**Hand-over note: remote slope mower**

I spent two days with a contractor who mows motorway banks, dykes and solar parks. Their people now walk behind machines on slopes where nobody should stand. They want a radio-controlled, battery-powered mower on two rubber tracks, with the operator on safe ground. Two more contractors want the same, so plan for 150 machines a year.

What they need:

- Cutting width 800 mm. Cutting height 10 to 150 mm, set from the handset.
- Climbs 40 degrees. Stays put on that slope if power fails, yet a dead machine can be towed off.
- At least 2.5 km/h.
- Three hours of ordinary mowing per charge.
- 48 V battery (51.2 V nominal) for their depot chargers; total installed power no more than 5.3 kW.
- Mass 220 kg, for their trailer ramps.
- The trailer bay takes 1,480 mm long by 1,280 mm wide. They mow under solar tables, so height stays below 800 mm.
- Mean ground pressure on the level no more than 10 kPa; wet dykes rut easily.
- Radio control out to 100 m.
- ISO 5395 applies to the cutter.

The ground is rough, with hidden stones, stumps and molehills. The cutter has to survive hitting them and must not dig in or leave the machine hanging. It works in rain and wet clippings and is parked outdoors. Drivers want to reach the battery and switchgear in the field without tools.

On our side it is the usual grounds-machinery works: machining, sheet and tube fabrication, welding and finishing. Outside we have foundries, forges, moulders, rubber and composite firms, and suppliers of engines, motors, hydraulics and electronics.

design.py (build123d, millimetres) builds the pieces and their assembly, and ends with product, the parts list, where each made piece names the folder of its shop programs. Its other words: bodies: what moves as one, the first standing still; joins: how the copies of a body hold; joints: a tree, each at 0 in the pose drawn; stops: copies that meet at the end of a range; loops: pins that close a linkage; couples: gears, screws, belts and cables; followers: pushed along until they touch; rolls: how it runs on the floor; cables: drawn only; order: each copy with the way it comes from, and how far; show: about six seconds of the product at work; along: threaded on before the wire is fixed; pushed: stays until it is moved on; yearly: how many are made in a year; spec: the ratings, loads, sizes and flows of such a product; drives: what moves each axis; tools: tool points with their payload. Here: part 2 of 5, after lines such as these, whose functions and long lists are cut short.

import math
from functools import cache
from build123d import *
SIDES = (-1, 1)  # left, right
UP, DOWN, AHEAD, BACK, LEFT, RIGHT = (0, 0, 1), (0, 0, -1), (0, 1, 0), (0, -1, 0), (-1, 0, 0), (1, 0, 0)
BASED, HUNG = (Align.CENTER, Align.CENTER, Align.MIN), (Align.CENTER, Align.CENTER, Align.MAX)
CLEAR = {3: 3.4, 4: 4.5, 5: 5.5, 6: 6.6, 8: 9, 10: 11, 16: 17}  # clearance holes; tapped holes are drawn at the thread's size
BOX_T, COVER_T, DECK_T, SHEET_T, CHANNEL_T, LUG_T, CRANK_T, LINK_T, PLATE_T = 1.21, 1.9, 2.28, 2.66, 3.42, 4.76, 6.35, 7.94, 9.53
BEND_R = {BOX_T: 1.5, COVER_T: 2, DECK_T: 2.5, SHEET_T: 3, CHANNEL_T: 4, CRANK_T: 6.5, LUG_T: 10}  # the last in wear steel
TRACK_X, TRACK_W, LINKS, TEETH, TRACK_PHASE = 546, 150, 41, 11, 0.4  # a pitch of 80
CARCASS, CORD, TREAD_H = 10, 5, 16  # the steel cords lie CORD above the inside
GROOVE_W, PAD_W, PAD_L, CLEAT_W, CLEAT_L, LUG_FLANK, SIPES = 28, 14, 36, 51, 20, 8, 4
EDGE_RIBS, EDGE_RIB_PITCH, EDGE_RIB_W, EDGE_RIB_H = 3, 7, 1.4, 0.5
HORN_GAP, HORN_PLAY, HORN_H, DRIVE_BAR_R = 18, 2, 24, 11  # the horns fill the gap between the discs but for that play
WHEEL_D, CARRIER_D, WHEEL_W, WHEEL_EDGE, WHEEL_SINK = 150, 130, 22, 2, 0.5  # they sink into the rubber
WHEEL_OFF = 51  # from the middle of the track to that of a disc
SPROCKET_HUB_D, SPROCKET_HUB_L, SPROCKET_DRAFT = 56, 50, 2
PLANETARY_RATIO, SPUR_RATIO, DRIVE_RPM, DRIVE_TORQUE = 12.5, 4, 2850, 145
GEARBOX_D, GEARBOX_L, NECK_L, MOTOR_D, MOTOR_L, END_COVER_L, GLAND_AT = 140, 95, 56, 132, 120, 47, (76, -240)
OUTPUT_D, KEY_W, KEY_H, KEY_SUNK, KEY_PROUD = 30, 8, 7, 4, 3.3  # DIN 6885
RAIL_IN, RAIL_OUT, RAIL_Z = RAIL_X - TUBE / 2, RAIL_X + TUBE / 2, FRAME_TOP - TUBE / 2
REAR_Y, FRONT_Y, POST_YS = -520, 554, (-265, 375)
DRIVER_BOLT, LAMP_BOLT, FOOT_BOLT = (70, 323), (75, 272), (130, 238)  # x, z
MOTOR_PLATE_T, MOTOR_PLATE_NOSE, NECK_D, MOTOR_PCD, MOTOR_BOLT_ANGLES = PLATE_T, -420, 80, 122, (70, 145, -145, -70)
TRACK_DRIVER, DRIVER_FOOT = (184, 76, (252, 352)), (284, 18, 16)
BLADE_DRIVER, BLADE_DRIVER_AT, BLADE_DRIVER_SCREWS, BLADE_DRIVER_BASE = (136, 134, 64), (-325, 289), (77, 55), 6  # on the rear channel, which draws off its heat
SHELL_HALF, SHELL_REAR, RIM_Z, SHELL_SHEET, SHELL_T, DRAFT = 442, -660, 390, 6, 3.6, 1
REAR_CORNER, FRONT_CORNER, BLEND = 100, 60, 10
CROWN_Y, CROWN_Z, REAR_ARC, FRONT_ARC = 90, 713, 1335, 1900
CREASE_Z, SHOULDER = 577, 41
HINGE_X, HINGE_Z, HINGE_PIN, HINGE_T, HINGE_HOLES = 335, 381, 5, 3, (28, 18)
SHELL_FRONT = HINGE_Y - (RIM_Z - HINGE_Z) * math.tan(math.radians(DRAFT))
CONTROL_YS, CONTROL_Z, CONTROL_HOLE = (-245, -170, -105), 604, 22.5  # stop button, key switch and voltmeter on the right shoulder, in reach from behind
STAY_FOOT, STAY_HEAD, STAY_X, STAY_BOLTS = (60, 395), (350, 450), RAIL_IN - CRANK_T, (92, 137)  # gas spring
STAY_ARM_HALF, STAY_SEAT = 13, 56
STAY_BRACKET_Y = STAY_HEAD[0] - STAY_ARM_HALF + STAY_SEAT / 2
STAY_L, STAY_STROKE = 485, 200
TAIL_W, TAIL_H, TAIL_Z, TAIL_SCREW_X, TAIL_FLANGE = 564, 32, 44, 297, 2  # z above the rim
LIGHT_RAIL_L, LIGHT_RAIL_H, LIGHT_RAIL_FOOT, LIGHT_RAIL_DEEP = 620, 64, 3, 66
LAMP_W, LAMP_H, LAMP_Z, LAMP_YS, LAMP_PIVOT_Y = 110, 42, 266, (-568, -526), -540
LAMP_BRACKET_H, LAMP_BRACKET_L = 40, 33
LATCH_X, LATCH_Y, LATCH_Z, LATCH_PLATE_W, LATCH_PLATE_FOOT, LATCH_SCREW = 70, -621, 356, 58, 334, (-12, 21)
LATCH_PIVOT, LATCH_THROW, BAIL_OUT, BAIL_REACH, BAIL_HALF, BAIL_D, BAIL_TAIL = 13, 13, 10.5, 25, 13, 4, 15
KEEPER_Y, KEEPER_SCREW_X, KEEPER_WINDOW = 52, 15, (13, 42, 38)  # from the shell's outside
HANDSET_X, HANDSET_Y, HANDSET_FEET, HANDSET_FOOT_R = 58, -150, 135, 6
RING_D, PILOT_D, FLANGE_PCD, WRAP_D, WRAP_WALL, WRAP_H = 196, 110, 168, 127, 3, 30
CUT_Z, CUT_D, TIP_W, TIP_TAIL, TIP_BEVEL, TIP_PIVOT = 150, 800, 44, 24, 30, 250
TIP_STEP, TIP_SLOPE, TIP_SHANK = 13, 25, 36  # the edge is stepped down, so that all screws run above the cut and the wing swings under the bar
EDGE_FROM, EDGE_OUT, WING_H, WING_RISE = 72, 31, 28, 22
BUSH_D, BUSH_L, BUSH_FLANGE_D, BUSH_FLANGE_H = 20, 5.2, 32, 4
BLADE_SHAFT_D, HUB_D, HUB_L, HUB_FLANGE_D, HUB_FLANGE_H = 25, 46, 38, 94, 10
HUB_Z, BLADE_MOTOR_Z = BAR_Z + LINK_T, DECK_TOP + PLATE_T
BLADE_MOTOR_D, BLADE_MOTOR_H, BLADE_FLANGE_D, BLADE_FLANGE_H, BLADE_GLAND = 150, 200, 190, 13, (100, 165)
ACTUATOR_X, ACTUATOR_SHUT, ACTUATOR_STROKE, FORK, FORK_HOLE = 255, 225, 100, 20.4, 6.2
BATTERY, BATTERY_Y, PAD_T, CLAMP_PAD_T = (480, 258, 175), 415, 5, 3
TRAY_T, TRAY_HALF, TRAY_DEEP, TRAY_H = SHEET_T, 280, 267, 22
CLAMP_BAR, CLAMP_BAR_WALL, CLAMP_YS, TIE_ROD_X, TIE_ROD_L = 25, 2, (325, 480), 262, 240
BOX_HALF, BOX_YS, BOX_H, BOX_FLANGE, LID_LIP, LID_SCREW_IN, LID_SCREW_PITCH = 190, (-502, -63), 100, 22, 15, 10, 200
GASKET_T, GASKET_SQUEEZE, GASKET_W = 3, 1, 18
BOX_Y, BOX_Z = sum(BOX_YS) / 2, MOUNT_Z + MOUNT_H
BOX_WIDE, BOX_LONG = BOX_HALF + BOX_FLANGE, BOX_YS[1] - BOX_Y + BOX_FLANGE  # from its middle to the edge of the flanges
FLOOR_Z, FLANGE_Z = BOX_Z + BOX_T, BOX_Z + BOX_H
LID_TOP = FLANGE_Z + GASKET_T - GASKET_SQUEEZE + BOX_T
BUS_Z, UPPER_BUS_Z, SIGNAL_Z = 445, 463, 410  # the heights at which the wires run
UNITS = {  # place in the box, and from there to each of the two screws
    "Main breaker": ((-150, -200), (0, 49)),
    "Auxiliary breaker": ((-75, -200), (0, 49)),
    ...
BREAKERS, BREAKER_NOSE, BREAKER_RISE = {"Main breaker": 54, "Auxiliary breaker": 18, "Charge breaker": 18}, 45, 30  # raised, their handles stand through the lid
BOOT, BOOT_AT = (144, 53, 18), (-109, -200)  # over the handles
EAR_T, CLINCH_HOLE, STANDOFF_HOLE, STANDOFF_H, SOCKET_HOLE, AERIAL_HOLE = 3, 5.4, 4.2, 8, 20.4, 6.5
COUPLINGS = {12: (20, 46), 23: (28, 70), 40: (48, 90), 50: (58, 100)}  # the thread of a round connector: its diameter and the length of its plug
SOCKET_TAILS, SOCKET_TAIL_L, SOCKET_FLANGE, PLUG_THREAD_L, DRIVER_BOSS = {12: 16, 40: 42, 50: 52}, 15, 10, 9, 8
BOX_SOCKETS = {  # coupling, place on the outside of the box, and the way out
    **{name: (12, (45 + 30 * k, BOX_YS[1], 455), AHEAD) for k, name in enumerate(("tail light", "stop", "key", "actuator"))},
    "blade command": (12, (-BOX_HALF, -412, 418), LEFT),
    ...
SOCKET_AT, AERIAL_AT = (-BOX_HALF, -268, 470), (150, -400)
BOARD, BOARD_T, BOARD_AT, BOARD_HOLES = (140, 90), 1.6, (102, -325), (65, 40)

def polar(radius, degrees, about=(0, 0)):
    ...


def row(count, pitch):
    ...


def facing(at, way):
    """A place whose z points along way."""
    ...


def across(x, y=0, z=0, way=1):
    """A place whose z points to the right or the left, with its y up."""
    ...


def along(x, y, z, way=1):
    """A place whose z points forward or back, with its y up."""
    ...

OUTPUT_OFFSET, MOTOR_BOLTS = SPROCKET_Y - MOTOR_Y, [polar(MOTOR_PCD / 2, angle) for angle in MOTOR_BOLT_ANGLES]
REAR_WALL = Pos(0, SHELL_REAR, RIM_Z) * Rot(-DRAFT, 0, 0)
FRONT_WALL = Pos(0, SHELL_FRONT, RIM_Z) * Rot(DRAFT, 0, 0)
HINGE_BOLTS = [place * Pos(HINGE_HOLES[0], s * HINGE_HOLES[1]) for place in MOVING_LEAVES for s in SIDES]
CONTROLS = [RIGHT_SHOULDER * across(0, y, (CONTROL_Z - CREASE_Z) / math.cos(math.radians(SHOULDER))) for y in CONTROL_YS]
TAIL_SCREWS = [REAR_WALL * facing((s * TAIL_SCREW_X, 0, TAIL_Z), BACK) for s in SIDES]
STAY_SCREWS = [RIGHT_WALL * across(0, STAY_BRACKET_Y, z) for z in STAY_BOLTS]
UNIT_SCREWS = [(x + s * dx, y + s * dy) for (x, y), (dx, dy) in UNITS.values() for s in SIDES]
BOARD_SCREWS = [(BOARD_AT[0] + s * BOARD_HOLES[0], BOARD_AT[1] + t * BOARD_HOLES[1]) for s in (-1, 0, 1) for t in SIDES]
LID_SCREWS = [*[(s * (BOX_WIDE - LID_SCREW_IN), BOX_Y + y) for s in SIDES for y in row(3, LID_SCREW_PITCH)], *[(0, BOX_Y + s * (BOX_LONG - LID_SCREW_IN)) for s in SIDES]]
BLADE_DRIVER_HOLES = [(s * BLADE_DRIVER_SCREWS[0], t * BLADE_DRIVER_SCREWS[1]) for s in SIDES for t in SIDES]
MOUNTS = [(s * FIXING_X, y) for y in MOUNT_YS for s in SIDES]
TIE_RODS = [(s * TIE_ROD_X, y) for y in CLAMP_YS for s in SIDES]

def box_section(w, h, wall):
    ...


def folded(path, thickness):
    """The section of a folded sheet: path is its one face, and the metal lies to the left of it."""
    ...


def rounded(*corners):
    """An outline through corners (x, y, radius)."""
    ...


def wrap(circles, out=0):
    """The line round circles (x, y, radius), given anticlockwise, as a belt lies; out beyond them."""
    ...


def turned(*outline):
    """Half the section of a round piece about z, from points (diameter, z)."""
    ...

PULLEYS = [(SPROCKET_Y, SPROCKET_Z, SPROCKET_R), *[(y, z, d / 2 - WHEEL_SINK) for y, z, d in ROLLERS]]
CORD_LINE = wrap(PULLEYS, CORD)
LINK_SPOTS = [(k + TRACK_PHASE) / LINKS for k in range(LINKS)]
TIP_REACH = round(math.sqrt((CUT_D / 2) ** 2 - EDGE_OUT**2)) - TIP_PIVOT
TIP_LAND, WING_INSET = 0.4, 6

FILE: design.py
def blade_tip_blank():
    """The blade turns clockwise, seen from above, and so draws its bolt tight: the edge leads at -y, and the wing behind it draws up the grass and blows out the clippings."""
    foot, trail = TIP_SHANK + TIP_STEP / math.tan(math.radians(TIP_SLOPE)), TIP_W / 2 + BEND_R[LUG_T] / 2
    with BuildPart() as tip:
        extrude(Plane.XZ * folded([(-TIP_TAIL, TIP_STEP), (TIP_SHANK, TIP_STEP), (foot, 0), (TIP_REACH, 0)], LUG_T), amount=TIP_W / 2, both=True)
        fillet(tip.edges().filter_by(Axis.Z).group_by(Axis.X)[0], TIP_W / 2 - 4)
        extrude(Plane.YZ.offset(EDGE_FROM) * folded([(-EDGE_OUT, 0), (trail, 0), polar(WING_H, WING_RISE, (trail, 0))], LUG_T), amount=TIP_REACH - WING_INSET - EDGE_FROM, dir=RIGHT)
        with Locations((EDGE_FROM, -EDGE_OUT)):
            Box(TIP_REACH - EDGE_FROM, EDGE_OUT, LUG_T, align=Align.MIN)
        Hole(BUSH_D / 2 + 0.15)
    return tip.part


def make_blade_tip():
    with BuildPart() as tip:
        add(blade_tip_blank())
        with BuildSketch(Plane.YZ):
            Polygon((-EDGE_OUT, TIP_LAND), (-EDGE_OUT, LUG_T), ((LUG_T - TIP_LAND) / math.tan(math.radians(TIP_BEVEL)) - EDGE_OUT, LUG_T), align=None)
        extrude(amount=TIP_REACH, both=True, mode=Mode.SUBTRACT)
    return tip.part


BUSH_OUTSIDE = [(BUSH_D - 0.6, BUSH_L), (BUSH_D, BUSH_L - 0.3), (BUSH_D, 0), (BUSH_FLANGE_D, 0), (BUSH_FLANGE_D, -BUSH_FLANGE_H)]
BUSH_BORE, BUSH_SINK = 10.5, 22.4  # ISO 10642 M10


def make_blade_bush():
    with BuildPart() as bush:
        revolve(turned(*BUSH_OUTSIDE, (BUSH_SINK, -BUSH_FLANGE_H), (BUSH_BORE, (BUSH_SINK - BUSH_BORE) / 2 - BUSH_FLANGE_H), (BUSH_BORE, BUSH_L)), Axis.Z)
    return bush.part


# ---------------------------------------------------------------- Battery mounting and electrical box

def make_battery_tray():
    half = TRAY_DEEP / 2
    with BuildPart() as tray:
        extrude(Plane.YZ * folded([(-half, TRAY_H), (-half, 0), (half, 0), (half, TRAY_H)], TRAY_T), amount=TRAY_HALF, both=True)
        with Locations(*[(x, y - BATTERY_Y) for x, y in TIE_RODS]):
            Hole(CLEAR[8] / 2)
        with BuildSketch():  # drains
            with GridLocations(150, 0, 3, 1):
                RectangleRounded(120, 190, 15)
        extrude(amount=TRAY_T, mode=Mode.SUBTRACT)
    return tray.part


def make_battery_pad():
    with BuildPart() as pad:
        with BuildSketch():
            RectangleRounded(BATTERY[0], BATTERY[1] - 4, 5)
            RectangleRounded(BATTERY[0] - 60, 190, 15, mode=Mode.SUBTRACT)
        extrude(amount=PAD_T)
    return pad.part


def make_clamp_bar():
    with BuildPart() as bar:
        extrude(Plane.YZ * box_section(CLAMP_BAR, CLAMP_BAR, CLAMP_BAR_WALL), amount=TRAY_HALF, both=True)
        with GridLocations(2 * TIE_ROD_X, 0, 2, 1):
            Hole(CLEAR[8] / 2)
    return bar.part


def make_clamp_pad():
    with BuildPart() as pad:
        Box(BATTERY[0], CLAMP_BAR - 5, CLAMP_PAD_T, align=HUNG)
    return pad.part


def make_electrical_box():
    """Floor and sides; the end walls are welded in all round."""
    under = FLANGE_Z - BOX_T
    with BuildPart() as box:
        extrude(Plane.XZ.offset(-BOX_Y) * folded([(-BOX_WIDE, under), (-BOX_HALF, under), (-BOX_HALF, BOX_Z), (BOX_HALF, BOX_Z), (BOX_HALF, under), (BOX_WIDE, under)], BOX_T), amount=BOX_LONG, both=True)
        for places, d in ((MOUNTS, CLEAR[6]), (UNIT_SCREWS + LID_SCREWS[:-2], CLINCH_HOLE), (BOARD_SCREWS, STANDOFF_HOLE)):
            with Locations(*places):
                Hole(d / 2)
        for size, at, way in BOX_SOCKETS.values():
            if way != AHEAD:
                with Locations(facing(at, way)):
                    Hole(SOCKET_TAILS[size] / 2 + 0.15, 2 * BOX_T)
        with Locations(facing(SOCKET_AT, LEFT)):
            Hole(SOCKET_HOLE / 2, 2 * BOX_T)
    return box.part


def end_wall(sockets):
    """Its outside lies on y = 0, and its flange reaches forward."""
    with BuildPart() as wall:
        extrude(Plane.YZ * folded([(0, FLOOR_Z), (0, FLANGE_Z - BOX_T), (BOX_FLANGE, FLANGE_Z - BOX_T)], BOX_T), amount=BOX_HALF - BOX_T, both=True)
        fillet(wall.edges().filter_by(Axis.Y).group_by(Axis.Z)[0], BEND_R[BOX_T])
        with Locations((0, BOX_FLANGE - LID_SCREW_IN, FLANGE_Z)):
            Hole(CLINCH_HOLE / 2)
        for size, (x, _, z), way in sockets:
            with Locations(facing((x, 0, z), way)):
                Hole(SOCKET_TAILS[size] / 2 + 0.15)
    return wall.part


def make_box_front_wall():
    return end_wall([socket for socket in BOX_SOCKETS.values() if socket[2] == AHEAD])


def make_box_rear_wall():
    return end_wall([])


def make_lid_gasket():
    with BuildPart() as gasket:
        with BuildSketch():
            RectangleRounded(2 * BOX_WIDE - 2, 2 * BOX_LONG - 2, 5)
            RectangleRounded(2 * (BOX_WIDE - 1 - GASKET_W), 2 * (BOX_LONG - 1 - GASKET_W), 3, mode=Mode.SUBTRACT)
            with Locations(*[(x, y - BOX_Y) for x, y in LID_SCREWS]):
                Circle(CLEAR[4] / 2, mode=Mode.SUBTRACT)
        extrude(amount=GASKET_T)
    return gasket.part


def make_box_lid():
    gap = BEND_R[BOX_T] + BOX_T + 0.8
    wide, long, middle, top = BOX_WIDE + gap, BOX_LONG + gap, BOX_Y, LID_TOP
    with BuildPart() as lid:
        extrude(Plane.XZ.offset(-middle) * folded([(wide, top - LID_LIP), (wide, top), (-wide, top), (-wide, top - LID_LIP)], BOX_T), amount=long - gap, both=True)
        extrude(Plane.YZ * folded([(middle + long, top - LID_LIP), (middle + long, top), (middle - long, top), (middle - long, top - LID_LIP)], BOX_T), amount=wide - gap, both=True)
        with Locations(*LID_SCREWS):
            Hole(CLEAR[4] / 2)
        with Locations(AERIAL_AT):
            Hole(AERIAL_HOLE / 2)
        for name, width in BREAKERS.items():
            with Locations((*UNITS[name][0], top)):
                Box(width + 1.5, BREAKER_NOSE + 1.5, 3 * BOX_T, mode=Mode.SUBTRACT)
    return lid.part


def make_control_board():
    with BuildPart() as board:
        with BuildSketch():
            Rectangle(*BOARD)
            with GridLocations(BOARD_HOLES[0], 2 * BOARD_HOLES[1], 3, 2):
                Circle(1.6, mode=Mode.SUBTRACT)
        extrude(amount=BOARD_T)
    return board.part


# ---------------------------------------------------------------- Shell and its fittings

@cache
def shell_body(wall, below):
    """The shell as a solid, wall inside its skin and reaching below its rim."""
    lean, slope = math.tan(math.radians(DRAFT)), math.tan(math.radians(SHOULDER))
    out = below * lean - wall
    crease = SHELL_HALF - (CREASE_Z - RIM_Z) * lean - wall / math.cos(math.radians(SHOULDER))
    with BuildPart() as body:
        with BuildSketch(Plane.XY.offset(RIM_Z - below)) as plan:
            with Locations((0, (SHELL_FRONT + SHELL_REAR) / 2)):
                Rectangle(2 * (SHELL_HALF + out), SHELL_FRONT - SHELL_REAR + 2 * out)
            fillet(plan.vertices().group_by(Axis.Y)[0], REAR_CORNER + out)
            fillet(plan.vertices().group_by(Axis.Y)[-1], FRONT_CORNER + out)
        extrude(amount=CROWN_Z - RIM_Z + 50, taper=DRAFT)
        with BuildSketch(Plane.YZ):  # the dome
            with BuildLine():
                rear = CenterArc((CROWN_Y, CROWN_Z - REAR_ARC), REAR_ARC - wall, 90, 40)
                front = CenterArc((CROWN_Y, CROWN_Z - FRONT_ARC), FRONT_ARC - wall, 90, -20)
                Polyline(rear @ 1, ((rear @ 1).X, 0), ((front @ 1).X, 0), front @ 1)
            make_face()
        extrude(amount=SHELL_HALF + 50, both=True, mode=Mode.INTERSECT)
        with BuildSketch(Plane.XZ):  # the shoulders
            Polygon(*[(s * (crease - rise * slope), CREASE_Z + rise) for s, rise in ((-1, -300), (1, -300), (1, 200), (-1, 200))], align=None)
        extrude(amount=-SHELL_REAR + 50, both=True, mode=Mode.INTERSECT)
        fillet([e for e in body.edges() if e.bounding_box().min.Z > RIM_Z and abs((e @ 0.5).Y - CROWN_Y) > 0.1], BLEND - wall)
    return body.part


TAIL_CUTTER, TAIL_CUTTER_OUT = 80, 12  # the window is sawn with a disc whose axis runs that far outside the wall, so its ends flare a little
TAIL_CUT_L = TAIL_W + 1 - 2 * math.sqrt((TAIL_CUTTER / 2) ** 2 - (TAIL_CUTTER_OUT + SHELL_T + 1) ** 2)


def make_shell():
    with BuildPart() as shell:
        add(shell_body(0, 0))
        add(shell_body(SHELL_T, 5), mode=Mode.SUBTRACT)
        with BuildSketch(Plane.XY.offset(RIM_Z + TAIL_Z)):
            with Locations((0, SHELL_REAR - TAIL_CUTTER_OUT)):
                SlotCenterToCenter(TAIL_CUT_L, TAIL_CUTTER)
        extrude(amount=(TAIL_H + 1) / 2, both=True, mode=Mode.SUBTRACT)
        for places, d in ((TAIL_SCREWS + HINGE_BOLTS + STAY_SCREWS, CLEAR[6]), (CONTROLS, CONTROL_HOLE)):
            with Locations(*places):
                Hole(d / 2, 2 * SHELL_T)
    return shell.part


LIGHT_RAIL_Y = SHELL_T + TAIL_FLANGE


def make_light_rail():
    with BuildPart() as rail:
        extrude(Plane.YZ * folded([(LIGHT_RAIL_Y, LIGHT_RAIL_H), (LIGHT_RAIL_Y, LIGHT_RAIL_FOOT), (LIGHT_RAIL_DEEP, LIGHT_RAIL_FOOT)], COVER_T), amount=LIGHT_RAIL_L / 2, both=True)
        with BuildSketch():  # the keeper hangs down through here
            with Locations((LATCH_X, sum(KEEPER_WINDOW[:2]) / 2)):
                RectangleRounded(KEEPER_WINDOW[2], KEEPER_WINDOW[1] - KEEPER_WINDOW[0], 2)
            with Locations(*[(LATCH_X + s * KEEPER_SCREW_X, KEEPER_Y) for s in SIDES]):
                Circle(CLEAR[4] / 2)
        extrude(amount=LIGHT_RAIL_FOOT + COVER_T, mode=Mode.SUBTRACT)
        with Locations(*[facing((x, 0, TAIL_Z), BACK) for x in (-TAIL_SCREW_X, TAIL_SCREW_X)]):
            Hole(CLEAR[6] / 2)
        with Locations(facing((TAIL_SCREW_X - 40, 0, TAIL_Z), BACK)):  # the lamp's lead
            Hole(6)
    return rail.part


def make_hinge_plate():
    with BuildPart() as plate:
        with BuildSketch():
            RectangleRounded(2 * STAY_ARM_HALF, 2 * HINGE_HOLES[1] + 34, 5)
            with GridLocations(0, 2 * HINGE_HOLES[1], 1, 2):
                Circle(3, mode=Mode.SUBTRACT)
        extrude(amount=-CRANK_T)
    return plate.part


def make_hinge_pad():
    return make_hinge_plate()


def make_stay_arm():
    """Leads the gas spring's thrust into the right hinge, past the plastic."""
    tail = (FRONT_WALL.inverse() * Pos(0, *STAY_HEAD)).position.Y - STAY_ARM_HALF
    corner, knee = Vector(SHELL_HALF - FRONT_CORNER, -SHELL_T), Vector(RAIL_IN, tail + STAY_SEAT + 6)
    run, low, high = (knee - corner).length, HINGE_Z + HINGE_HOLES[0], STAY_HEAD[1]
    spine = [(-run / 2, low), (20, low), (run - 15, high), (2 * run, high)]
    with BuildPart() as arm:
        extrude(FRONT_WALL * folded([(RAIL_IN, tail), knee, corner, (HINGE_X - HINGE_HOLES[1] - 17, -SHELL_T)], CRANK_T), amount=100, both=True)
        with BuildSketch(Plane(corner + Vector(0, SHELL_FRONT), x_dir=knee - corner, z_dir=(knee - corner).cross(Vector(UP)))):
            Polygon(*[(u, z - STAY_ARM_HALF) for u, z in spine], *[(u, z + STAY_ARM_HALF) for u, z in reversed(spine)], align=None)
        extrude(amount=run, both=True, mode=Mode.INTERSECT)
        with Locations(*HINGE_BOLTS[2:], across(RAIL_IN, *STAY_HEAD)):
            Hole(3, SHELL_T + 2 * CRANK_T)
    return arm.part


def make_stay_bracket():
    """Welded on the arm, it passes the spring's lift to the side wall."""
    lean = math.radians(DRAFT)
    on_wall = lambda z: (SHELL_HALF - SHELL_T / math.cos(lean) - (z - RIM_Z) * math.tan(lean), z)
    seat = STAY_HEAD[1] + STAY_ARM_HALF
    with BuildPart() as bracket:
        extrude(Plane.XZ * folded([(STAY_X + 1, seat), on_wall(seat), on_wall(RIM_Z + STAY_BOLTS[1] + 14)], SHEET_T), amount=STAY_SEAT / 2, both=True)
        with Locations(*[Pos(0, -STAY_BRACKET_Y) * place for place in STAY_SCREWS]):
            Hole(CLEAR[6] / 2, 3 * SHELL_T)
    return bracket.part


def make_lamp_bracket():
    inner = LAMP_W / 2
    with BuildPart() as bracket:
        extrude(folded([(inner + LAMP_BRACKET_L, 0), (inner, 0), (inner, -LAMP_BRACKET_L)], SHEET_T), amount=LAMP_BRACKET_H / 2, both=True)
        half, bend = LAMP_BRACKET_H / 2, BEND_R[SHEET_T] + SHEET_T + 2
        outline = rounded((1, -half, 0), (1, half, 0), (-bend, half, 0), (-LAMP_BRACKET_L, half / 2, 8), (-LAMP_BRACKET_L, -half / 2, 8), (-bend, -half, 0))
        extrude(Plane.YZ * outline, amount=LAMP_W, both=True, mode=Mode.INTERSECT)
        with Locations(facing((LAMP_BOLT[0], 0, 0), BACK)):
            Hole(CLEAR[6] / 2)
        with Locations(across(inner, LAMP_PIVOT_Y - REAR_Y)):
            Hole(CLEAR[5] / 2)
    return bracket.part


# ---------------------------------------------------------------- Bought: tracks and drives

def frustum(foot, top, low, high):
    """Rises along y from low to high; foot and top are rectangles (length along x, z from, z to)."""
    with BuildPart() as block:
        for (length, near, far), y in ((foot, low), (top, high)):
            with BuildSketch(Plane.XZ.offset(-y)):
                with Locations((0, (near + far) / 2)):
                    Rectangle(length, far - near)
        loft(ruled=True)
    return block.part


def track_link():
    """What repeats along a track, about its cords: two lugs outside, two guide horns and a drive bar inside."""
    edge, top, root, horn = GROOVE_W / 2, CARCASS - CORD + TREAD_H, 1, WHEEL_OFF - WHEEL_W / 2 - HORN_PLAY
    end, rim, inside, outside = edge + CLEAT_W, TRACK_W / 2 + EDGE_RIB_H, -CORD - EDGE_RIB_H, CARCASS - CORD + EDGE_RIB_H
    with BuildPart() as link:
        add(frustum((PAD_L + 2 * LUG_FLANK, edge - 3, edge + PAD_W + 4), (PAD_L, edge, edge + PAD_W), root, top))
        add(frustum((CLEAT_L + 2 * LUG_FLANK + 3, edge + 3, TRACK_W / 2 - 0.5), (CLEAT_L, edge + 3, edge + CLEAT_W), root, top))
        with Locations(*[(0, top, edge + CLEAT_W / 2 + z) for z in row(SIPES, CLEAT_W / (SIPES + 1))]):
            Box(2 * PAD_L, 1.6, 1.2, mode=Mode.SUBTRACT)
        with BuildSketch(*[Plane.YZ.offset(x) for x in row(EDGE_RIBS, EDGE_RIB_PITCH)]):  # fine ribs down the lug's end and round the edge
            Polygon((top - 1, end - 1), (top - 1, end + 1), (outside, rim - 2), (outside, rim), (inside, rim), (inside, end + 1), (root, end - 1), align=None)
        extrude(amount=EDGE_RIB_W / 2, both=True)
        add(frustum((36, HORN_GAP / 2, horn), (14, HORN_GAP / 2 + 2, horn - 4), 1 - CORD, -CORD - HORN_H))
        mirror(about=Plane.XY)
        with Locations((0, -CORD - 2)):
            Cylinder(DRIVE_BAR_R, HORN_GAP + 4)
        with Locations((0, root)):  # the core shows as a low step between the lugs
            Box(CLEAT_L + 6, CARCASS - CORD + 1.5, GROOVE_W, align=(Align.CENTER, Align.MIN, Align.CENTER))
    return link.part


def make_track():
    link, ways = track_link(), [CORD_LINE % spot for spot in LINK_SPOTS]
    with BuildPart() as track:
        extrude(Face(wrap(PULLEYS, CARCASS), [wrap(PULLEYS)]), amount=TRACK_W / 2, both=True)
        with Locations(*[Pos(CORD_LINE @ spot) * Rot(0, 0, math.degrees(math.atan2(-way.Y, -way.X))) for spot, way in zip(LINK_SPOTS, ways)]):
            add(link)
    return track.part


# The gearmotor lies along z, its mounting face at z = 0 and its output toward +z, OUTPUT_OFFSET along x.
OUTPUT_SHOULDER = TRACK_X - SPROCKET_HUB_L / 2 - RAIL_OUT
OUTPUT_END, MOTOR_BACK, OUTPUT_BEARINGS, SPROCKET_KEY_L = OUTPUT_SHOULDER + SPROCKET_HUB_L - 2, -GEARBOX_L - MOTOR_L, (2, 28), 45
OUTPUT_BEARING_W = 17.25  # 30206, set against each other: 44 kN at rest, for 23 at a stalled track
BRAKE_LEVER = Rot(0, 0, 45) * Location(Plane((0, 0, MOTOR_BACK - 14), x_dir=DOWN, z_dir=RIGHT))  # a quarter turn lifts the brake, and let go it springs back


def keyway(radius, middle, length):
    """The key's seat in a shaft along z."""
    with BuildPart() as seat:
        with BuildSketch(Plane.YZ.offset(radius - KEY_SUNK)):
            with Locations((0, middle)):
                SlotOverall(length, KEY_W, rotation=90)
        extrude(amount=KEY_H)
    return seat.part


def make_gearbox_case():
    with BuildPart() as case:
        extrude(Face(wrap([(0, 0, GEARBOX_D / 2), (OUTPUT_OFFSET, 0, NECK_D / 2)])), amount=GEARBOX_L, dir=DOWN)
        revolve(turned((0, -GEARBOX_L), (30, -GEARBOX_L), (30, 6 - GEARBOX_L), (104, 6 - GEARBOX_L), (104, -6), (0, -6)), Axis.Z, mode=Mode.SUBTRACT)
        with Locations((OUTPUT_OFFSET, 0)):
            Cylinder(NECK_D / 2, NECK_L, align=BASED)
            chamfer(case.edges().group_by(Axis.Z)[-1], 1)
        for d, low, high in ((70, -44, -6), (54, -6, 2), (62, 2, NECK_L)):
            with Locations((OUTPUT_OFFSET, 0, low)):
                Cylinder(d / 2, high - low, align=BASED, mode=Mode.SUBTRACT)
        with Locations(*MOTOR_BOLTS):
            Cylinder(5, 20, align=HUNG, mode=Mode.SUBTRACT)
    return case.part


PINION_R = OUTPUT_OFFSET / (1 + SPUR_RATIO)


def make_planet_carrier():
    """Two stages of three planets, and the pinion of the last stage."""
    with BuildPart() as carrier:
        for z in (-46, -66):
            with Locations((0, 0, z)):
                Cylinder(46, 6, align=HUNG)
            with Locations((0, 0, z - 6)):
                with PolarLocations(29.5, 3):
                    Cylinder(21.5, 14, align=HUNG)
        with Locations((0, 0, -46)):
            Cylinder(PINION_R - 0.2, 39, align=BASED)
    return carrier.part


def make_gearbox_output():
    wheel, collar = 2 * (OUTPUT_OFFSET - PINION_R), OUTPUT_BEARINGS[1] + OUTPUT_BEARING_W + 0.1
    with BuildPart() as output:
        revolve(turned((0, -42), (wheel, -42), (wheel, -8), (36, -8), (36, 1.9), (OUTPUT_D, 1.9), (OUTPUT_D, collar), (40, collar), (40, OUTPUT_SHOULDER), (OUTPUT_D - 0.02, OUTPUT_SHOULDER),
                       (OUTPUT_D - 0.02, OUTPUT_END - 1), (OUTPUT_D - 2, OUTPUT_END), (10, OUTPUT_END), (10, OUTPUT_END - 28), (0, OUTPUT_END - 28)), Axis.Z)
        add(keyway(OUTPUT_D / 2, OUTPUT_SHOULDER + SPROCKET_HUB_L / 2 - 1, SPROCKET_KEY_L), mode=Mode.SUBTRACT)
    return output.part


def ring(outside, bore, height):
    with BuildPart() as part:
        Cylinder(outside / 2, height, align=BASED)
        Hole(bore / 2)
    return part.part


def sealed_bearing(outside, bore, width):
    wall = (outside - bore) / 4
    with BuildPart() as bearing:
        add(ring(outside, bore + 0.06, width))
        with Locations((0, 0, -0.5), (0, 0, width - 0.5)):
            add(ring(outside - wall, bore + wall, 1), mode=Mode.SUBTRACT)
    return bearing.part


def make_output_bearing():
    return sealed_bearing(62, OUTPUT_D, OUTPUT_BEARING_W)  # cone, rollers and cup are drawn as one ring


def make_blade_motor_bearing():
    return sealed_bearing(62, 30, 16)  # 6206


def make_output_seal():
    with BuildPart() as seal:
        revolve(turned((40.4, 0), (39, 1.2), (41.5, 4), (41.5, 7), (62, 7), (62, 0), (58, 0), (58, 5), (46, 5), (44, 0)), Axis.Z)
    return seal.part


def make_motor_housing():
    with BuildPart() as housing:
        revolve(turned((17.1, -GEARBOX_L), (MOTOR_D, -GEARBOX_L), (MOTOR_D, MOTOR_BACK), (17.1, MOTOR_BACK), (17.1, MOTOR_BACK + 8), (110, MOTOR_BACK + 8), (110, -GEARBOX_L - 8), (17.1, -GEARBOX_L - 8)), Axis.Z)
        with Locations((0, 0, (MOTOR_BACK - GEARBOX_L) / 2)):
            with PolarLocations(MOTOR_D / 2, 18):  # between the fins
                Box(14, 14, MOTOR_L - 20, mode=Mode.SUBTRACT)
    return housing.part


def stator(outside, bore, stack):
    """Twelve slots, with the winding's heads at both ends; its middle at z = 0."""
    with BuildPart() as core:
        Cylinder(outside / 2, stack)
        with PolarLocations(bore / 2, 12):
            Box(4, 3, stack, mode=Mode.SUBTRACT)
        with Locations((0, 0, stack / 2), (0, 0, -stack / 2 - 14)):
            add(ring(outside - 10, bore + 8, 14))
        Hole(bore / 2)
    return core.part


def make_motor_stator():
    return stator(110, 62, 60)


def make_motor_rotor():
    middle = (MOTOR_BACK - GEARBOX_L) / 2
    with BuildPart() as rotor:
        revolve(turned((0, -73), (15.6, -73), (15.6, -88), (17, -88), (17, middle + 30), (61, middle + 30), (61, middle - 30), (17, middle - 30), (17, MOTOR_BACK - 30), (0, MOTOR_BACK - 30)), Axis.Z)
    return rotor.part


def make_motor_brake():
    with BuildPart() as brake:  # friction plate, armature and magnet
        revolve(turned((17.1, 0), (84, 0), (84, -3), (64, -3), (64, -7), (84, -7), (84, -32), (24, -32), (24, -7), (17.1, -7)), Axis.Z)
    return brake.part


def make_brake_lever():
    outside = MOTOR_D / 2 + 4
    with BuildPart() as lever:
        with Locations((0, 0, 42)):
            Cylinder(4, outside - 42, align=BASED)
        extrude(Plane.XY.offset(outside) * Face(wrap([(0, 0, 6), (26, 0, 4)])), amount=3, dir=UP)
    return lever.part


def make_motor_end_cover():
    end = MOTOR_BACK - END_COVER_L
    with BuildPart() as cover:
        with Locations((0, 0, MOTOR_BACK)):
            Cylinder(MOTOR_D / 2, END_COVER_L, align=HUNG)
        fillet(cover.edges().group_by(Axis.Z)[0], 10)
        with Locations(facing((GLAND_AT[0], 0, GLAND_AT[1]), (1, 0, 0))):  # cable gland
            Cylinder(16, 20, align=HUNG)
        with BuildSketch(Plane.XY.offset(end)) as panels:
            Circle(MOTOR_D / 2 - 13)
            Circle(MOTOR_D / 2 - 36, mode=Mode.SUBTRACT)
            with PolarLocations(0, 4, 22.5, 180):
                Rectangle(MOTOR_D, 5, mode=Mode.SUBTRACT)
            with HexLocations(4.5, 4, 4):
                Circle(3)
        extrude(amount=2, mode=Mode.SUBTRACT)
        revolve(turned((0, MOTOR_BACK), (MOTOR_D - 6, MOTOR_BACK), (MOTOR_D - 6, end + 10), (MOTOR_D - 18, end + 4), (0, end + 4)), Axis.Z, mode=Mode.SUBTRACT)
        with Locations(BRAKE_LEVER):
            Cylinder(4.05, MOTOR_D, align=BASED, mode=Mode.SUBTRACT)
    return cover.part


# The blade motor stands on z = 0 with its shaft down.
BLADE_SHOULDER = HUB_Z + HUB_L - BLADE_MOTOR_Z
BLADE_SHAFT_END, BLADE_KEY_L, BLADE_BEARINGS, BLADE_CORE_Z = BLADE_SHOULDER - HUB_L + 2, 32, (0, BLADE_MOTOR_H - 26), 92


def make_blade_motor_housing():
    inside = BLADE_MOTOR_D - 24
    with BuildPart() as housing:
        revolve(turned((36, -3.5), (PILOT_D, -3.5), (PILOT_D, 0), (BLADE_FLANGE_D, 0), (BLADE_FLANGE_D, BLADE_FLANGE_H), (BLADE_MOTOR_D, BLADE_FLANGE_H), (BLADE_MOTOR_D, BLADE_MOTOR_H - 6),
                       (BLADE_MOTOR_D - 12, BLADE_MOTOR_H), (0, BLADE_MOTOR_H), (0, BLADE_MOTOR_H - 6), (54, BLADE_MOTOR_H - 6), (54, BLADE_BEARINGS[1] + 16), (62, BLADE_BEARINGS[1] + 16),
                       (62, BLADE_BEARINGS[1]), (inside, BLADE_BEARINGS[1]), (inside, 16), (62, 16), (62, 0), (36, 0)), Axis.Z)
        with Locations((0, 0, BLADE_CORE_Z - 4)):
            with PolarLocations(BLADE_MOTOR_D / 2, 20):  # between the fins
                Box(16, 15, 130, mode=Mode.SUBTRACT)
        with Locations((BLADE_GLAND[0], 0, BLADE_GLAND[1])):  # terminal box
            Box(BLADE_GLAND[0] - inside / 2 - 2, 56, 44, align=(Align.MAX, Align.CENTER, Align.CENTER))
        with PolarLocations(FLANGE_PCD / 2, 4, 45):
            Cylinder(CLEAR[8] / 2, BLADE_FLANGE_H, align=BASED, mode=Mode.SUBTRACT)
    return housing.part


def make_blade_motor_stator():
    return stator(BLADE_MOTOR_D - 24, 74, 100)


def make_blade_motor_rotor():
    with BuildPart() as rotor:
        revolve(turned((0, BLADE_SHAFT_END + 26), (10, BLADE_SHAFT_END + 26), (10, BLADE_SHAFT_END), (BLADE_SHAFT_D - 2, BLADE_SHAFT_END), (BLADE_SHAFT_D - 0.02, BLADE_SHAFT_END + 1), (BLADE_SHAFT_D - 0.02, BLADE_SHOULDER),
                       (30, BLADE_SHOULDER), (30, 16.1), (36, 16.1), (36, BLADE_CORE_Z - 50), (73, BLADE_CORE_Z - 50), (73, BLADE_CORE_Z + 50), (36, BLADE_CORE_Z + 50), (36, BLADE_BEARINGS[1] - 0.1),
                       (30, BLADE_BEARINGS[1] - 0.1), (30, BLADE_BEARINGS[1] + 17), (0, BLADE_BEARINGS[1] + 17)), Axis.Z)
        add(keyway(BLADE_SHAFT_D / 2, BLADE_SHOULDER - HUB_L / 2, BLADE_KEY_L), mode=Mode.SUBTRACT)
    return rotor.part


# The lift actuator: its rear pin lies along y through the origin, its rod points to +z.
ACTUATOR_EYE, ACTUATOR_PIN, ACTUATOR_MOTOR_X, ACTUATOR_GEARS = 20, 6.4, -38, (14, 44)

def make_actuator_housing():
    nose = ACTUATOR_SHUT - 38
    with BuildPart() as housing:
        with BuildSketch(Plane.XY.offset(ACTUATOR_GEARS[0])):
            with Locations((ACTUATOR_MOTOR_X / 2, 0)):
                SlotCenterToCenter(-ACTUATOR_MOTOR_X, 44)
        extrude(amount=ACTUATOR_GEARS[1] - ACTUATOR_GEARS[0])
        fillet(housing.edges().group_by(Axis.Z)[0] + housing.edges().group_by(Axis.Z)[-1], 2.5)
        Box(ACTUATOR_EYE, ACTUATOR_EYE, ACTUATOR_GEARS[0], align=BASED)
        Cylinder(ACTUATOR_EYE / 2, ACTUATOR_EYE, rotation=(90, 0, 0))
        Cylinder(ACTUATOR_PIN / 2, ACTUATOR_EYE, rotation=(90, 0, 0), mode=Mode.SUBTRACT)
        with Locations((ACTUATOR_MOTOR_X, 0, ACTUATOR_GEARS[0])):  # cable gland
            Cylinder(5, 11, align=HUNG)
        revolve(turned((ACTUATOR_EYE + 0.3, ACTUATOR_GEARS[1]), (33, ACTUATOR_GEARS[1]), (33, nose - 14), (36, nose - 14), (36, nose), (ACTUATOR_EYE + 0.3, nose)), Axis.Z)
    return housing.part


def make_actuator_motor():
    with BuildPart() as motor:
        with Locations((ACTUATOR_MOTOR_X, 0, ACTUATOR_GEARS[1])):
            Cylinder(17, 58, align=BASED)
        fillet(motor.edges().group_by(Axis.Z)[-1], 3)
    return motor.part


def make_actuator_rod():
    with BuildPart() as rod:
        with Locations((0, 0, ACTUATOR_GEARS[1] + 2)):
            Cylinder(ACTUATOR_EYE / 2, ACTUATOR_SHUT + ACTUATOR_EYE / 2 - ACTUATOR_GEARS[1] - 2, align=BASED)
        chamfer(rod.edges().group_by(Axis.Z)[-1], 2)
        with Locations(along(0, 0, ACTUATOR_SHUT)):
            Hole(ACTUATOR_PIN / 2)
    return rod.part


# ---------------------------------------------------------------- Bought: electrics

def block(length, width, height, corner=3):
    with BuildPart() as body:
        with BuildSketch():
            RectangleRounded(length, width, corner)
        extrude(amount=height)
    return body.part


def finned(part, pitch, depth):
    """The part with cooling grooves along y in its top."""
    size = part.bounding_box()
    with BuildPart() as body:
        add(part)
        with Locations(*[(x, 0, size.max.Z) for x in row(int(size.size.X / pitch) - 2, pitch)]):
            Box(pitch * 0.6, size.size.Y, depth, align=HUNG, mode=Mode.SUBTRACT)
    return body.part


def eared(name, *parts):
    """A unit for the floor of the electrical box, with an ear for each of its two screws."""
    dx, dy = UNITS[name][1]
    with BuildPart() as unit:
        with BuildSketch():
            SlotCenterToCenter(2 * (dx + dy), 12, rotation=90 if dy else 0)
            with Locations((dx, dy), (-dx, -dy)):
                Circle(CLEAR[4] / 2, mode=Mode.SUBTRACT)
        extrude(amount=EAR_T)
        add(list(parts))
    return unit.part


BREAKER_L, CONTACTOR_D, CONTACTOR_H, PRECHARGE, TERMINALS, CONVERTER, RECEIVER = 81, 58, 66, (36, 42, 28), (112, 40, 78), (74, 74, 28), (50, 30, 20)


def breaker(name):
    width = BREAKERS[name]
    return eared(name, block(width, BREAKER_L, 58, 1), block(width, BREAKER_NOSE, 72, 1), Pos(0, 6, 72) * block(width - 6, 8, 12, 1))


def make_main_breaker():
    return breaker("Main breaker")


def make_auxiliary_breaker():
    return breaker("Auxiliary breaker")


def make_charge_breaker():
    return breaker("Charge breaker")


def make_contactor():
    studs = Pos(0, 0, BUS_Z - FLOOR_Z) * Cylinder(8, CONTACTOR_D + 12, rotation=(90, 0, 0))
    return eared("Contactor", Cylinder(CONTACTOR_D / 2, CONTACTOR_H, align=BASED), studs)


def make_precharge_relay():
    return eared("Precharge relay", block(*PRECHARGE))


def make_terminal_block():
    with BuildPart() as unit:
        add(eared("Terminal block", block(*TERMINALS)))
        with Locations(*[(x, y, TERMINALS[2]) for x in row(5, 21) for y in row(2, 20)]):  # the terminals' screws
            Hole(4.5, 8)
    return unit.part


def make_terminal_cover():
    """Its pegs close the wells of the terminals' screws."""
    with BuildPart() as cover:
        add(block(*TERMINALS[:2], 2))
        with Locations(*[(x, y) for x in row(5, 21) for y in row(2, 20)]):
            Cylinder(4.53, 6, align=HUNG)
    return cover.part


def make_converter():
    return eared("Converter", finned(block(*CONVERTER), 7, 6))


def make_receiver():
    return eared("Receiver", block(*RECEIVER))


TRACK_DRIVER_SOCKETS = [  # coupling and mouth: phases and Hall cable of the left and the right motor, and the work light
    *[(size, facing((-s * (TRACK_DRIVER[0] / 2 + DRIVER_BOSS), height, 56), (-s, 0, 0))) for size, height in ((23, 280), (12, 312)) for s in SIDES],
    (12, Pos(-70, 268, TRACK_DRIVER[1] + DRIVER_BOSS))]
BLADE_DRIVER_SOCKETS = [(size, Pos(-42, height, BLADE_DRIVER[2] + DRIVER_BOSS)) for size, height in ((40, -4), (12, 35))]


def with_sockets(case, sockets):
    with BuildPart() as driver:
        add(case)
        for size, mouth in sockets:
            with Locations(mouth):
                Cylinder(COUPLINGS[size][0] / 2, 3 * DRIVER_BOSS, align=HUNG)
                Hole(size / 2, PLUG_THREAD_L + 0.5)
    return driver.part


def make_track_driver():
    """Its back lies on z = 0, its y is the height above the ground."""
    width, deep, (low, high) = TRACK_DRIVER
    with BuildPart() as driver:
        with Locations((0, (low + high) / 2)):
            add(finned(block(width, high - low, deep), 10, 6))
        with Locations((0, FOOT_BOLT[1])):
            add(block(*DRIVER_FOOT))
            Box(width - 10, low - FOOT_BOLT[1], DRIVER_FOOT[2], align=(Align.CENTER, Align.MIN, Align.MIN))
        for (x, y), thread in ((DRIVER_BOLT, 8), (LAMP_BOLT, 6), (FOOT_BOLT, 6)):
            with Locations((x, y), (-x, y)):
                Cylinder(thread / 2, 16, align=BASED, mode=Mode.SUBTRACT)
    return with_sockets(driver.part, TRACK_DRIVER_SOCKETS)


def make_blade_driver():
    """Its fins stand upright in the open air behind the deck."""
    with BuildPart() as driver:
        add(block(2 * BLADE_DRIVER_SCREWS[0] + 16, BLADE_DRIVER[1], BLADE_DRIVER_BASE))
        with Locations(*BLADE_DRIVER_HOLES):
            Hole(CLEAR[6] / 2)
        add(finned(block(*BLADE_DRIVER), 10, 14))
    return with_sockets(driver.part, BLADE_DRIVER_SOCKETS)


BATTERY_POSTS, BATTERY_POST_L = [BOX_SOCKETS["battery"][1][0] + x for x in row(2, 85)], 16


def make_battery():
    with BuildPart() as battery:
        add(block(*BATTERY, 10))
        fillet(battery.edges().group_by(Axis.Z)[-1], 4)
        with Locations(*[along(x, -BATTERY[1] / 2, BATTERY[2] - 60, -1) for x in BATTERY_POSTS]):  # M8 terminals under their boots
            Cylinder(14, BATTERY_POST_L, align=BASED)
        with Locations(*[(s * BATTERY[0] / 2, 0, BATTERY[2] - 45) for s in SIDES]):  # hand holds
            Box(30, 100, 28, mode=Mode.SUBTRACT)
    return battery.part


def panel_part(collar_d, collar_h, barrel_d, barrel_l, pocket=None):
    """Seats on a panel at z = 0; its threaded barrel goes through."""
    with BuildPart() as body:
        Cylinder(collar_d / 2, collar_h, align=BASED)
        chamfer(body.edges().group_by(Axis.Z)[-1], 1)
        Cylinder(barrel_d / 2, barrel_l, align=HUNG)
        if pocket:
            with Locations((0, 0, collar_h)):
                Hole(pocket[0] / 2, pocket[1])
    return body.part


def make_panel_nut(thread=22):
    with BuildPart() as nut:
        add(ring(thread + 7, thread, 5))
        with PolarLocations(thread / 2 + 3.8, 12):
            Hole(1.2)
    return nut.part


def make_stop_button_body():
    return panel_part(29.5, 11, 22, 13, (18.3, 6))


def make_stop_button_head():
    with BuildPart() as head:
        revolve(turned((0, 10.2), (18, 10.2), (18, 20), (40, 20), (40, 39), (0, 39)), Axis.Z)
        fillet(head.edges().group_by(Axis.Z)[-1], 9.5)
    return head.part


def make_contact_block():
    with BuildPart() as contacts:
        with Locations((0, 0, -19)):
            add(block(29.5, 29.5, 9, 2))
            Box(20, 38, 28, align=HUNG)
        Cylinder(11, 13, align=HUNG, mode=Mode.SUBTRACT)
    return contacts.part


def make_key_switch_body():
    return panel_part(30, 9, 22, 13, (19.3, 7))


def make_key_switch_lock():
    with BuildPart() as lock:
        with Locations((0, 0, 2.1)):
            Cylinder(9.5, 8.4, align=BASED)
            Box(2, 8, 22, align=BASED)
        with BuildSketch(Plane.YZ):
            with Locations((0, 32)):
                RectangleRounded(24, 20, 7)
        extrude(amount=1, both=True)
    return lock.part


def make_voltmeter():
    return panel_part(29, 8, 22, 40, (22, 0.5))


def make_charge_socket():
    return panel_part(26, 12, 20, 16, (16, 9))


def make_charge_socket_cap():
    with BuildPart() as cap:
        revolve(turned((0, 0), (25.2, 0), (25.2, -9), (30, -9), (30, 1), (28, 3), (0, 3)), Axis.Z)
    return cap.part


def make_box_socket(size):
    return panel_part(COUPLINGS[size][0], SOCKET_FLANGE, SOCKET_TAILS[size], SOCKET_TAIL_L, (size, PLUG_THREAD_L + 0.5))


def make_cable_plug(size):
    outside, length = COUPLINGS[size]
    with BuildPart() as plug:  # the keyed insert and the coupling ring that turns on it are drawn as one
        revolve(turned((0, -PLUG_THREAD_L), (size - 1, -PLUG_THREAD_L), (size, 0.5 - PLUG_THREAD_L), (size, 0), (outside, 0), (outside, 0.25 * length), (0.9 * outside, 0.25 * length),
                       (0.9 * outside, 0.7 * length), (0.7 * outside, 0.8 * length), (0.7 * outside, length), (0, length)), Axis.Z)
        with Locations((0, 0, 0.125 * length)):
            with PolarLocations(outside / 2, 8):  # finger grooves
                Box(outside / 12, outside / 8, 0.2 * length, mode=Mode.SUBTRACT)
    return plug.part


def make_breaker_boot():
    wide, long, high = BOOT
    with BuildPart() as boot:
        add(block(wide + 16, long + 16, 2, 8))
        add(block(wide + 3, long + 3, high + 1.5, 4))
        fillet(boot.edges().group_by(Axis.Z)[-1], 3)
        add(block(wide, long, high, 2.5), mode=Mode.SUBTRACT)
    return boot.part


def make_aerial():
    with BuildPart() as aerial:
        revolve(turned((0, -10), (6, -10), (6, 0), (12, 0), (12, 22), (9, 26), (7, 72), (0, 74)), Axis.Z)
    return aerial.part


# The lamps shine toward +z.
TAIL_RIM, TAIL_PROUD = 3, 1.5


def make_tail_light_body():
    with BuildPart() as body:
        with Locations((0, 0, -SHELL_T - TAIL_FLANGE)):
            add(block(2 * TAIL_SCREW_X + 20, TAIL_H + 8, TAIL_FLANGE))
            add(block(TAIL_W, TAIL_H, TAIL_FLANGE + SHELL_T + TAIL_PROUD, 0.5))
        with Locations((0, 0, -2)):
            add(block(TAIL_W - 2 * TAIL_RIM, TAIL_H - 2 * TAIL_RIM, 10), mode=Mode.SUBTRACT)
        with GridLocations(2 * TAIL_SCREW_X, 0, 2, 1):
            Hole(CLEAR[6] / 2)
    return body.part


def make_tail_light_lens():
    return block(TAIL_W - 2 * TAIL_RIM, TAIL_H - 2 * TAIL_RIM, 2 + TAIL_PROUD)


LAMP_DEEP, LAMP_RIM, LAMP_CUPS = LAMP_YS[1] - LAMP_YS[0], 5, 4
LAMP_PIVOT = (LAMP_BOLT[1] - LAMP_Z, LAMP_YS[1] - LAMP_PIVOT_Y)


def make_work_light_body():
    with BuildPart() as body:
        add(block(LAMP_W, LAMP_H, LAMP_DEEP, 5))
        chamfer(body.edges().group_by(Axis.Z)[-1], 1.5)
        with BuildPart(mode=Mode.SUBTRACT):  # between the fins
            with Locations(*[(s * LAMP_W / 4 + x, 0) for s in SIDES for x in row(5, 7.5)]):
                Box(5, LAMP_H, LAMP_DEEP - 14, align=BASED)
            with Locations((0, 0, 8)):
                Box(LAMP_W, LAMP_H - 10, LAMP_DEEP, align=BASED, mode=Mode.SUBTRACT)
        with Locations((0, 0, LAMP_DEEP - 13)):
            add(block(LAMP_W - 2 * LAMP_RIM, LAMP_H - 2 * LAMP_RIM, 13), mode=Mode.SUBTRACT)
        with Locations(*[facing((s * LAMP_W / 2, *LAMP_PIVOT), (s, 0, 0)) for s in SIDES]):
            Hole(2.5, 10)
    return body.part


def make_work_light_reflector():
    wide, high = LAMP_W - 2 * LAMP_RIM, LAMP_H - 2 * LAMP_RIM
    with BuildPart() as reflector:
        add(block(wide, high, 10))
        with Locations(*[(x, 0, 1) for x in row(LAMP_CUPS, wide / LAMP_CUPS - 0.5)]):
            Cone(3, high / 2 - 1, 9, align=BASED, mode=Mode.SUBTRACT)
    return reflector.part


def make_work_light_lens():
    return block(LAMP_W - 2 * LAMP_RIM, LAMP_H - 2 * LAMP_RIM, 2)


# The handset lies on its back; the origin is the axis of its two near feet.
HANDSET_WIDTHS, HANDSET_L, HANDSET_ZS, HANDSET_RIB_X = (112, 150), 175, (8, 54), 46
HANDSET_STICKS, HANDSET_KNOBS, HANDSET_DISPLAY = (44, 118), (14, 152), (52, 34, 30)
HANDSET_GRIPS, HANDSET_SWITCHES, HANDSET_BUTTONS, HANDSET_EYE_Y = (32, 43, 54), (36, 152), (8, 6), 100


def make_handset_case():
    narrow, wide, near, (low, top) = HANDSET_WIDTHS[0] / 2, HANDSET_WIDTHS[1] / 2, -HANDSET_FOOT_R, HANDSET_ZS
    half = [(narrow, near + 2, 8), (narrow + 2, 62, 20), (wide, 88, 20), (wide, near + HANDSET_L, 24)]
    outline = rounded(*half, *[(-x, y, r) for x, y, r in reversed(half)])
    with BuildPart() as case:
        extrude(Plane.XY.offset(low) * outline, amount=top - low, dir=UP)
        fillet(case.edges().group_by(Axis.Z)[0] + case.edges().group_by(Axis.Z)[-1], 7)
        with BuildSketch(Plane.XY.offset((low + top) / 2)):  # the seam between its halves
            Rectangle(4 * wide, 4 * HANDSET_L)
            add(offset(outline, -0.6, mode=Mode.PRIVATE), mode=Mode.SUBTRACT)
        extrude(amount=0.4, both=True, mode=Mode.SUBTRACT)
        with Locations(*[(s * (narrow + 1.5), y, (low + top) / 2) for s in SIDES for y in HANDSET_GRIPS]):
            Box(2.5, 1.2, top - low, mode=Mode.SUBTRACT)
        for s in SIDES:  # ribs that end in the feet
            extrude(Plane.YZ.offset(s * HANDSET_RIB_X) * rounded((near, near, HANDSET_FOOT_R - 0.1), (-near, near, HANDSET_FOOT_R - 0.1), (-near, 3, 0), (24, low + 4, 0), (24, top - 2, 0), (near, top - 2, 4)), amount=4.5, both=True)
        with Locations(across(0, HANDSET_FEET)):  # the battery's hump
            Cylinder(HANDSET_FOOT_R, 2 * narrow)
            Box(2 * HANDSET_FOOT_R, low + 2, 2 * narrow, align=(Align.CENTER, Align.MIN, Align.CENTER))
        with Locations((0, HANDSET_DISPLAY[2], top - 6)):
            add(block(HANDSET_DISPLAY[0] + 26, HANDSET_DISPLAY[1] + 28, 10, 5))
        with Locations((0, HANDSET_DISPLAY[2], top + 2)):
            add(block(*HANDSET_DISPLAY[:2], 3, 1), mode=Mode.SUBTRACT)
        with Locations(*[(s * HANDSET_STICKS[0], HANDSET_STICKS[1], top) for s in SIDES]):
            Cylinder(24, 8)
            Cylinder(20, 8, mode=Mode.SUBTRACT)
            Cylinder(3.5, 44)
        with Locations(*[(s * HANDSET_KNOBS[0], HANDSET_KNOBS[1], top) for s in SIDES]):
            Cylinder(3.03, 10, align=BASED)
        with Locations(*[(s * HANDSET_SWITCHES[0], HANDSET_SWITCHES[1], top) for s in SIDES]):  # toggle switches
            Cylinder(4, 3, align=BASED)
            Cone(1.2, 2, 16, align=BASED)
        with Locations(*[(s * HANDSET_BUTTONS[0], HANDSET_BUTTONS[1], top + 4) for s in SIDES]):
            Cylinder(3.5, 1.2, align=BASED)
        with Locations(along(0, HANDSET_EYE_Y, top + 3)):  # the eye for the neck strap
            Torus(6, 1.5)
        with BuildLine(Plane.XZ.offset(12 - near - HANDSET_L)) as bow:  # carrying handle
            FilletPolyline((-wide + 22, top - 4), (-wide + 42, top + 42), (wide - 42, top + 42), (wide - 22, top - 4), radius=24)
        with BuildSketch(Plane(bow.wire() @ 0, z_dir=bow.wire() % 0)):
            Circle(5)
        sweep(path=bow.wire())
    return case.part


def make_handset_display():
    return block(*HANDSET_DISPLAY[:2], 1.5, 1)


def make_handset_knob():
    with BuildPart() as knob:
        add(block(10, 10, 20, 4.5))
        Cylinder(3, 10, align=BASED, mode=Mode.SUBTRACT)
    return knob.part


# ---------------------------------------------------------------- Bought: fittings

def hinge_leaf(way, knuckles):
    """Lies on z = 0 toward way along x; knuckles are (middle, length) along the pin."""
    with BuildPart() as leaf:
        with Locations((way * (HINGE_HOLES[0] + 12 + HINGE_PIN + 0.5) / 2, 0)):
            add(block(HINGE_HOLES[0] + 12 - HINGE_PIN - 0.5, 64, HINGE_T, 2))
        for middle, length in knuckles:
            with Locations((0, middle, HINGE_PIN)):
                Cylinder(HINGE_PIN - 0.2, length, rotation=(90, 0, 0))
            with Locations((way * (HINGE_PIN + 2) / 2, middle)):
                Box(HINGE_PIN + 2, length, HINGE_T, align=BASED)
        with Locations(*[(way * HINGE_HOLES[0], s * HINGE_HOLES[1]) for s in SIDES]):
            Hole(CLEAR[6] / 2)
    return leaf.part


def make_hinge_fixed_leaf():
    with BuildPart() as leaf:
        add(hinge_leaf(-1, [(-22, 16), (22, 16)]))
        with Locations((0, 0, HINGE_PIN)):
            Cylinder(2.5, 60, rotation=(90, 0, 0))
    return leaf.part


def make_hinge_moving_leaf():
    with BuildPart() as leaf:
        add(hinge_leaf(1, [(0, 27.6)]))
        with Locations(along(0, 0, HINGE_PIN)):
            Hole(2.55)
    return leaf.part


# The gas spring's parts lie along z, each with its eye at the origin and its pin along x.
STAY_TUBE_L, STAY_GUIDE, STAY_PISTON, STAY_END = 242, 18, 8, 20


def stay_eye():
    with BuildPart() as eye:
        Cylinder(8, 10, rotation=(0, 90, 0))
        Box(10, 12, STAY_END, align=BASED)
        Cylinder(4.05, 10, rotation=(0, 90, 0), mode=Mode.SUBTRACT)
    return eye.part


def make_gas_spring_tube():
    mouth = STAY_END + STAY_TUBE_L
    with BuildPart() as tube:
        add(stay_eye())
        revolve(turned((0, STAY_END), (14, STAY_END), (18, STAY_END + 3), (18, mouth), (8.2, mouth), (8.2, mouth - STAY_GUIDE), (16, mouth - STAY_GUIDE), (16, STAY_END + 6), (0, STAY_END + 6)), Axis.Z)
    return tube.part


def make_gas_spring_rod():
    piston = STAY_L - STAY_END - STAY_TUBE_L + STAY_GUIDE
    with BuildPart() as rod:
        add(stay_eye())
        revolve(turned((0, STAY_END), (8, STAY_END), (8, piston), (15.8, piston), (15.8, piston + STAY_PISTON), (0, piston + STAY_PISTON)), Axis.Z)
    return rod.part


# The latch's base lies on z = 0, its lever hangs toward -y and its bail reaches up to the keeper.
# Shut, the bail's trunnion lies 2.5 past dead centre and the lever on its stop, with the shell's rests squeezed by 1.7.
KEEPER_AT = REAR_WALL * Pos(LATCH_X, KEEPER_Y, LIGHT_RAIL_FOOT + COVER_T)
LEVER_BOSS = 5.5


def make_latch_base():
    with BuildPart() as base:
        with Locations((0, LATCH_SCREW[0])):
            add(block(2 * LATCH_SCREW[1] + 12, 20, 2))
            with GridLocations(2 * LATCH_SCREW[1], 0, 2, 1):
                Hole(CLEAR[4] / 2)
        Box(16, 14, 2, align=BASED)
        with Locations((0, -LATCH_THROW)):  # the lever's stop
            Box(12, 6, BAIL_OUT - LEVER_BOSS - 0.02, align=BASED)
        for s in SIDES:
            extrude(Plane.YZ.offset(s * 7) * rounded((-6, 0, 0), (6, 0, 0), (6, LATCH_PIVOT + 6, 5.9), (-6, LATCH_PIVOT + 6, 5.9)), amount=1, both=True)
        with Locations(across(0, 0, LATCH_PIVOT)):
            Cylinder(2, 18)
    return base.part
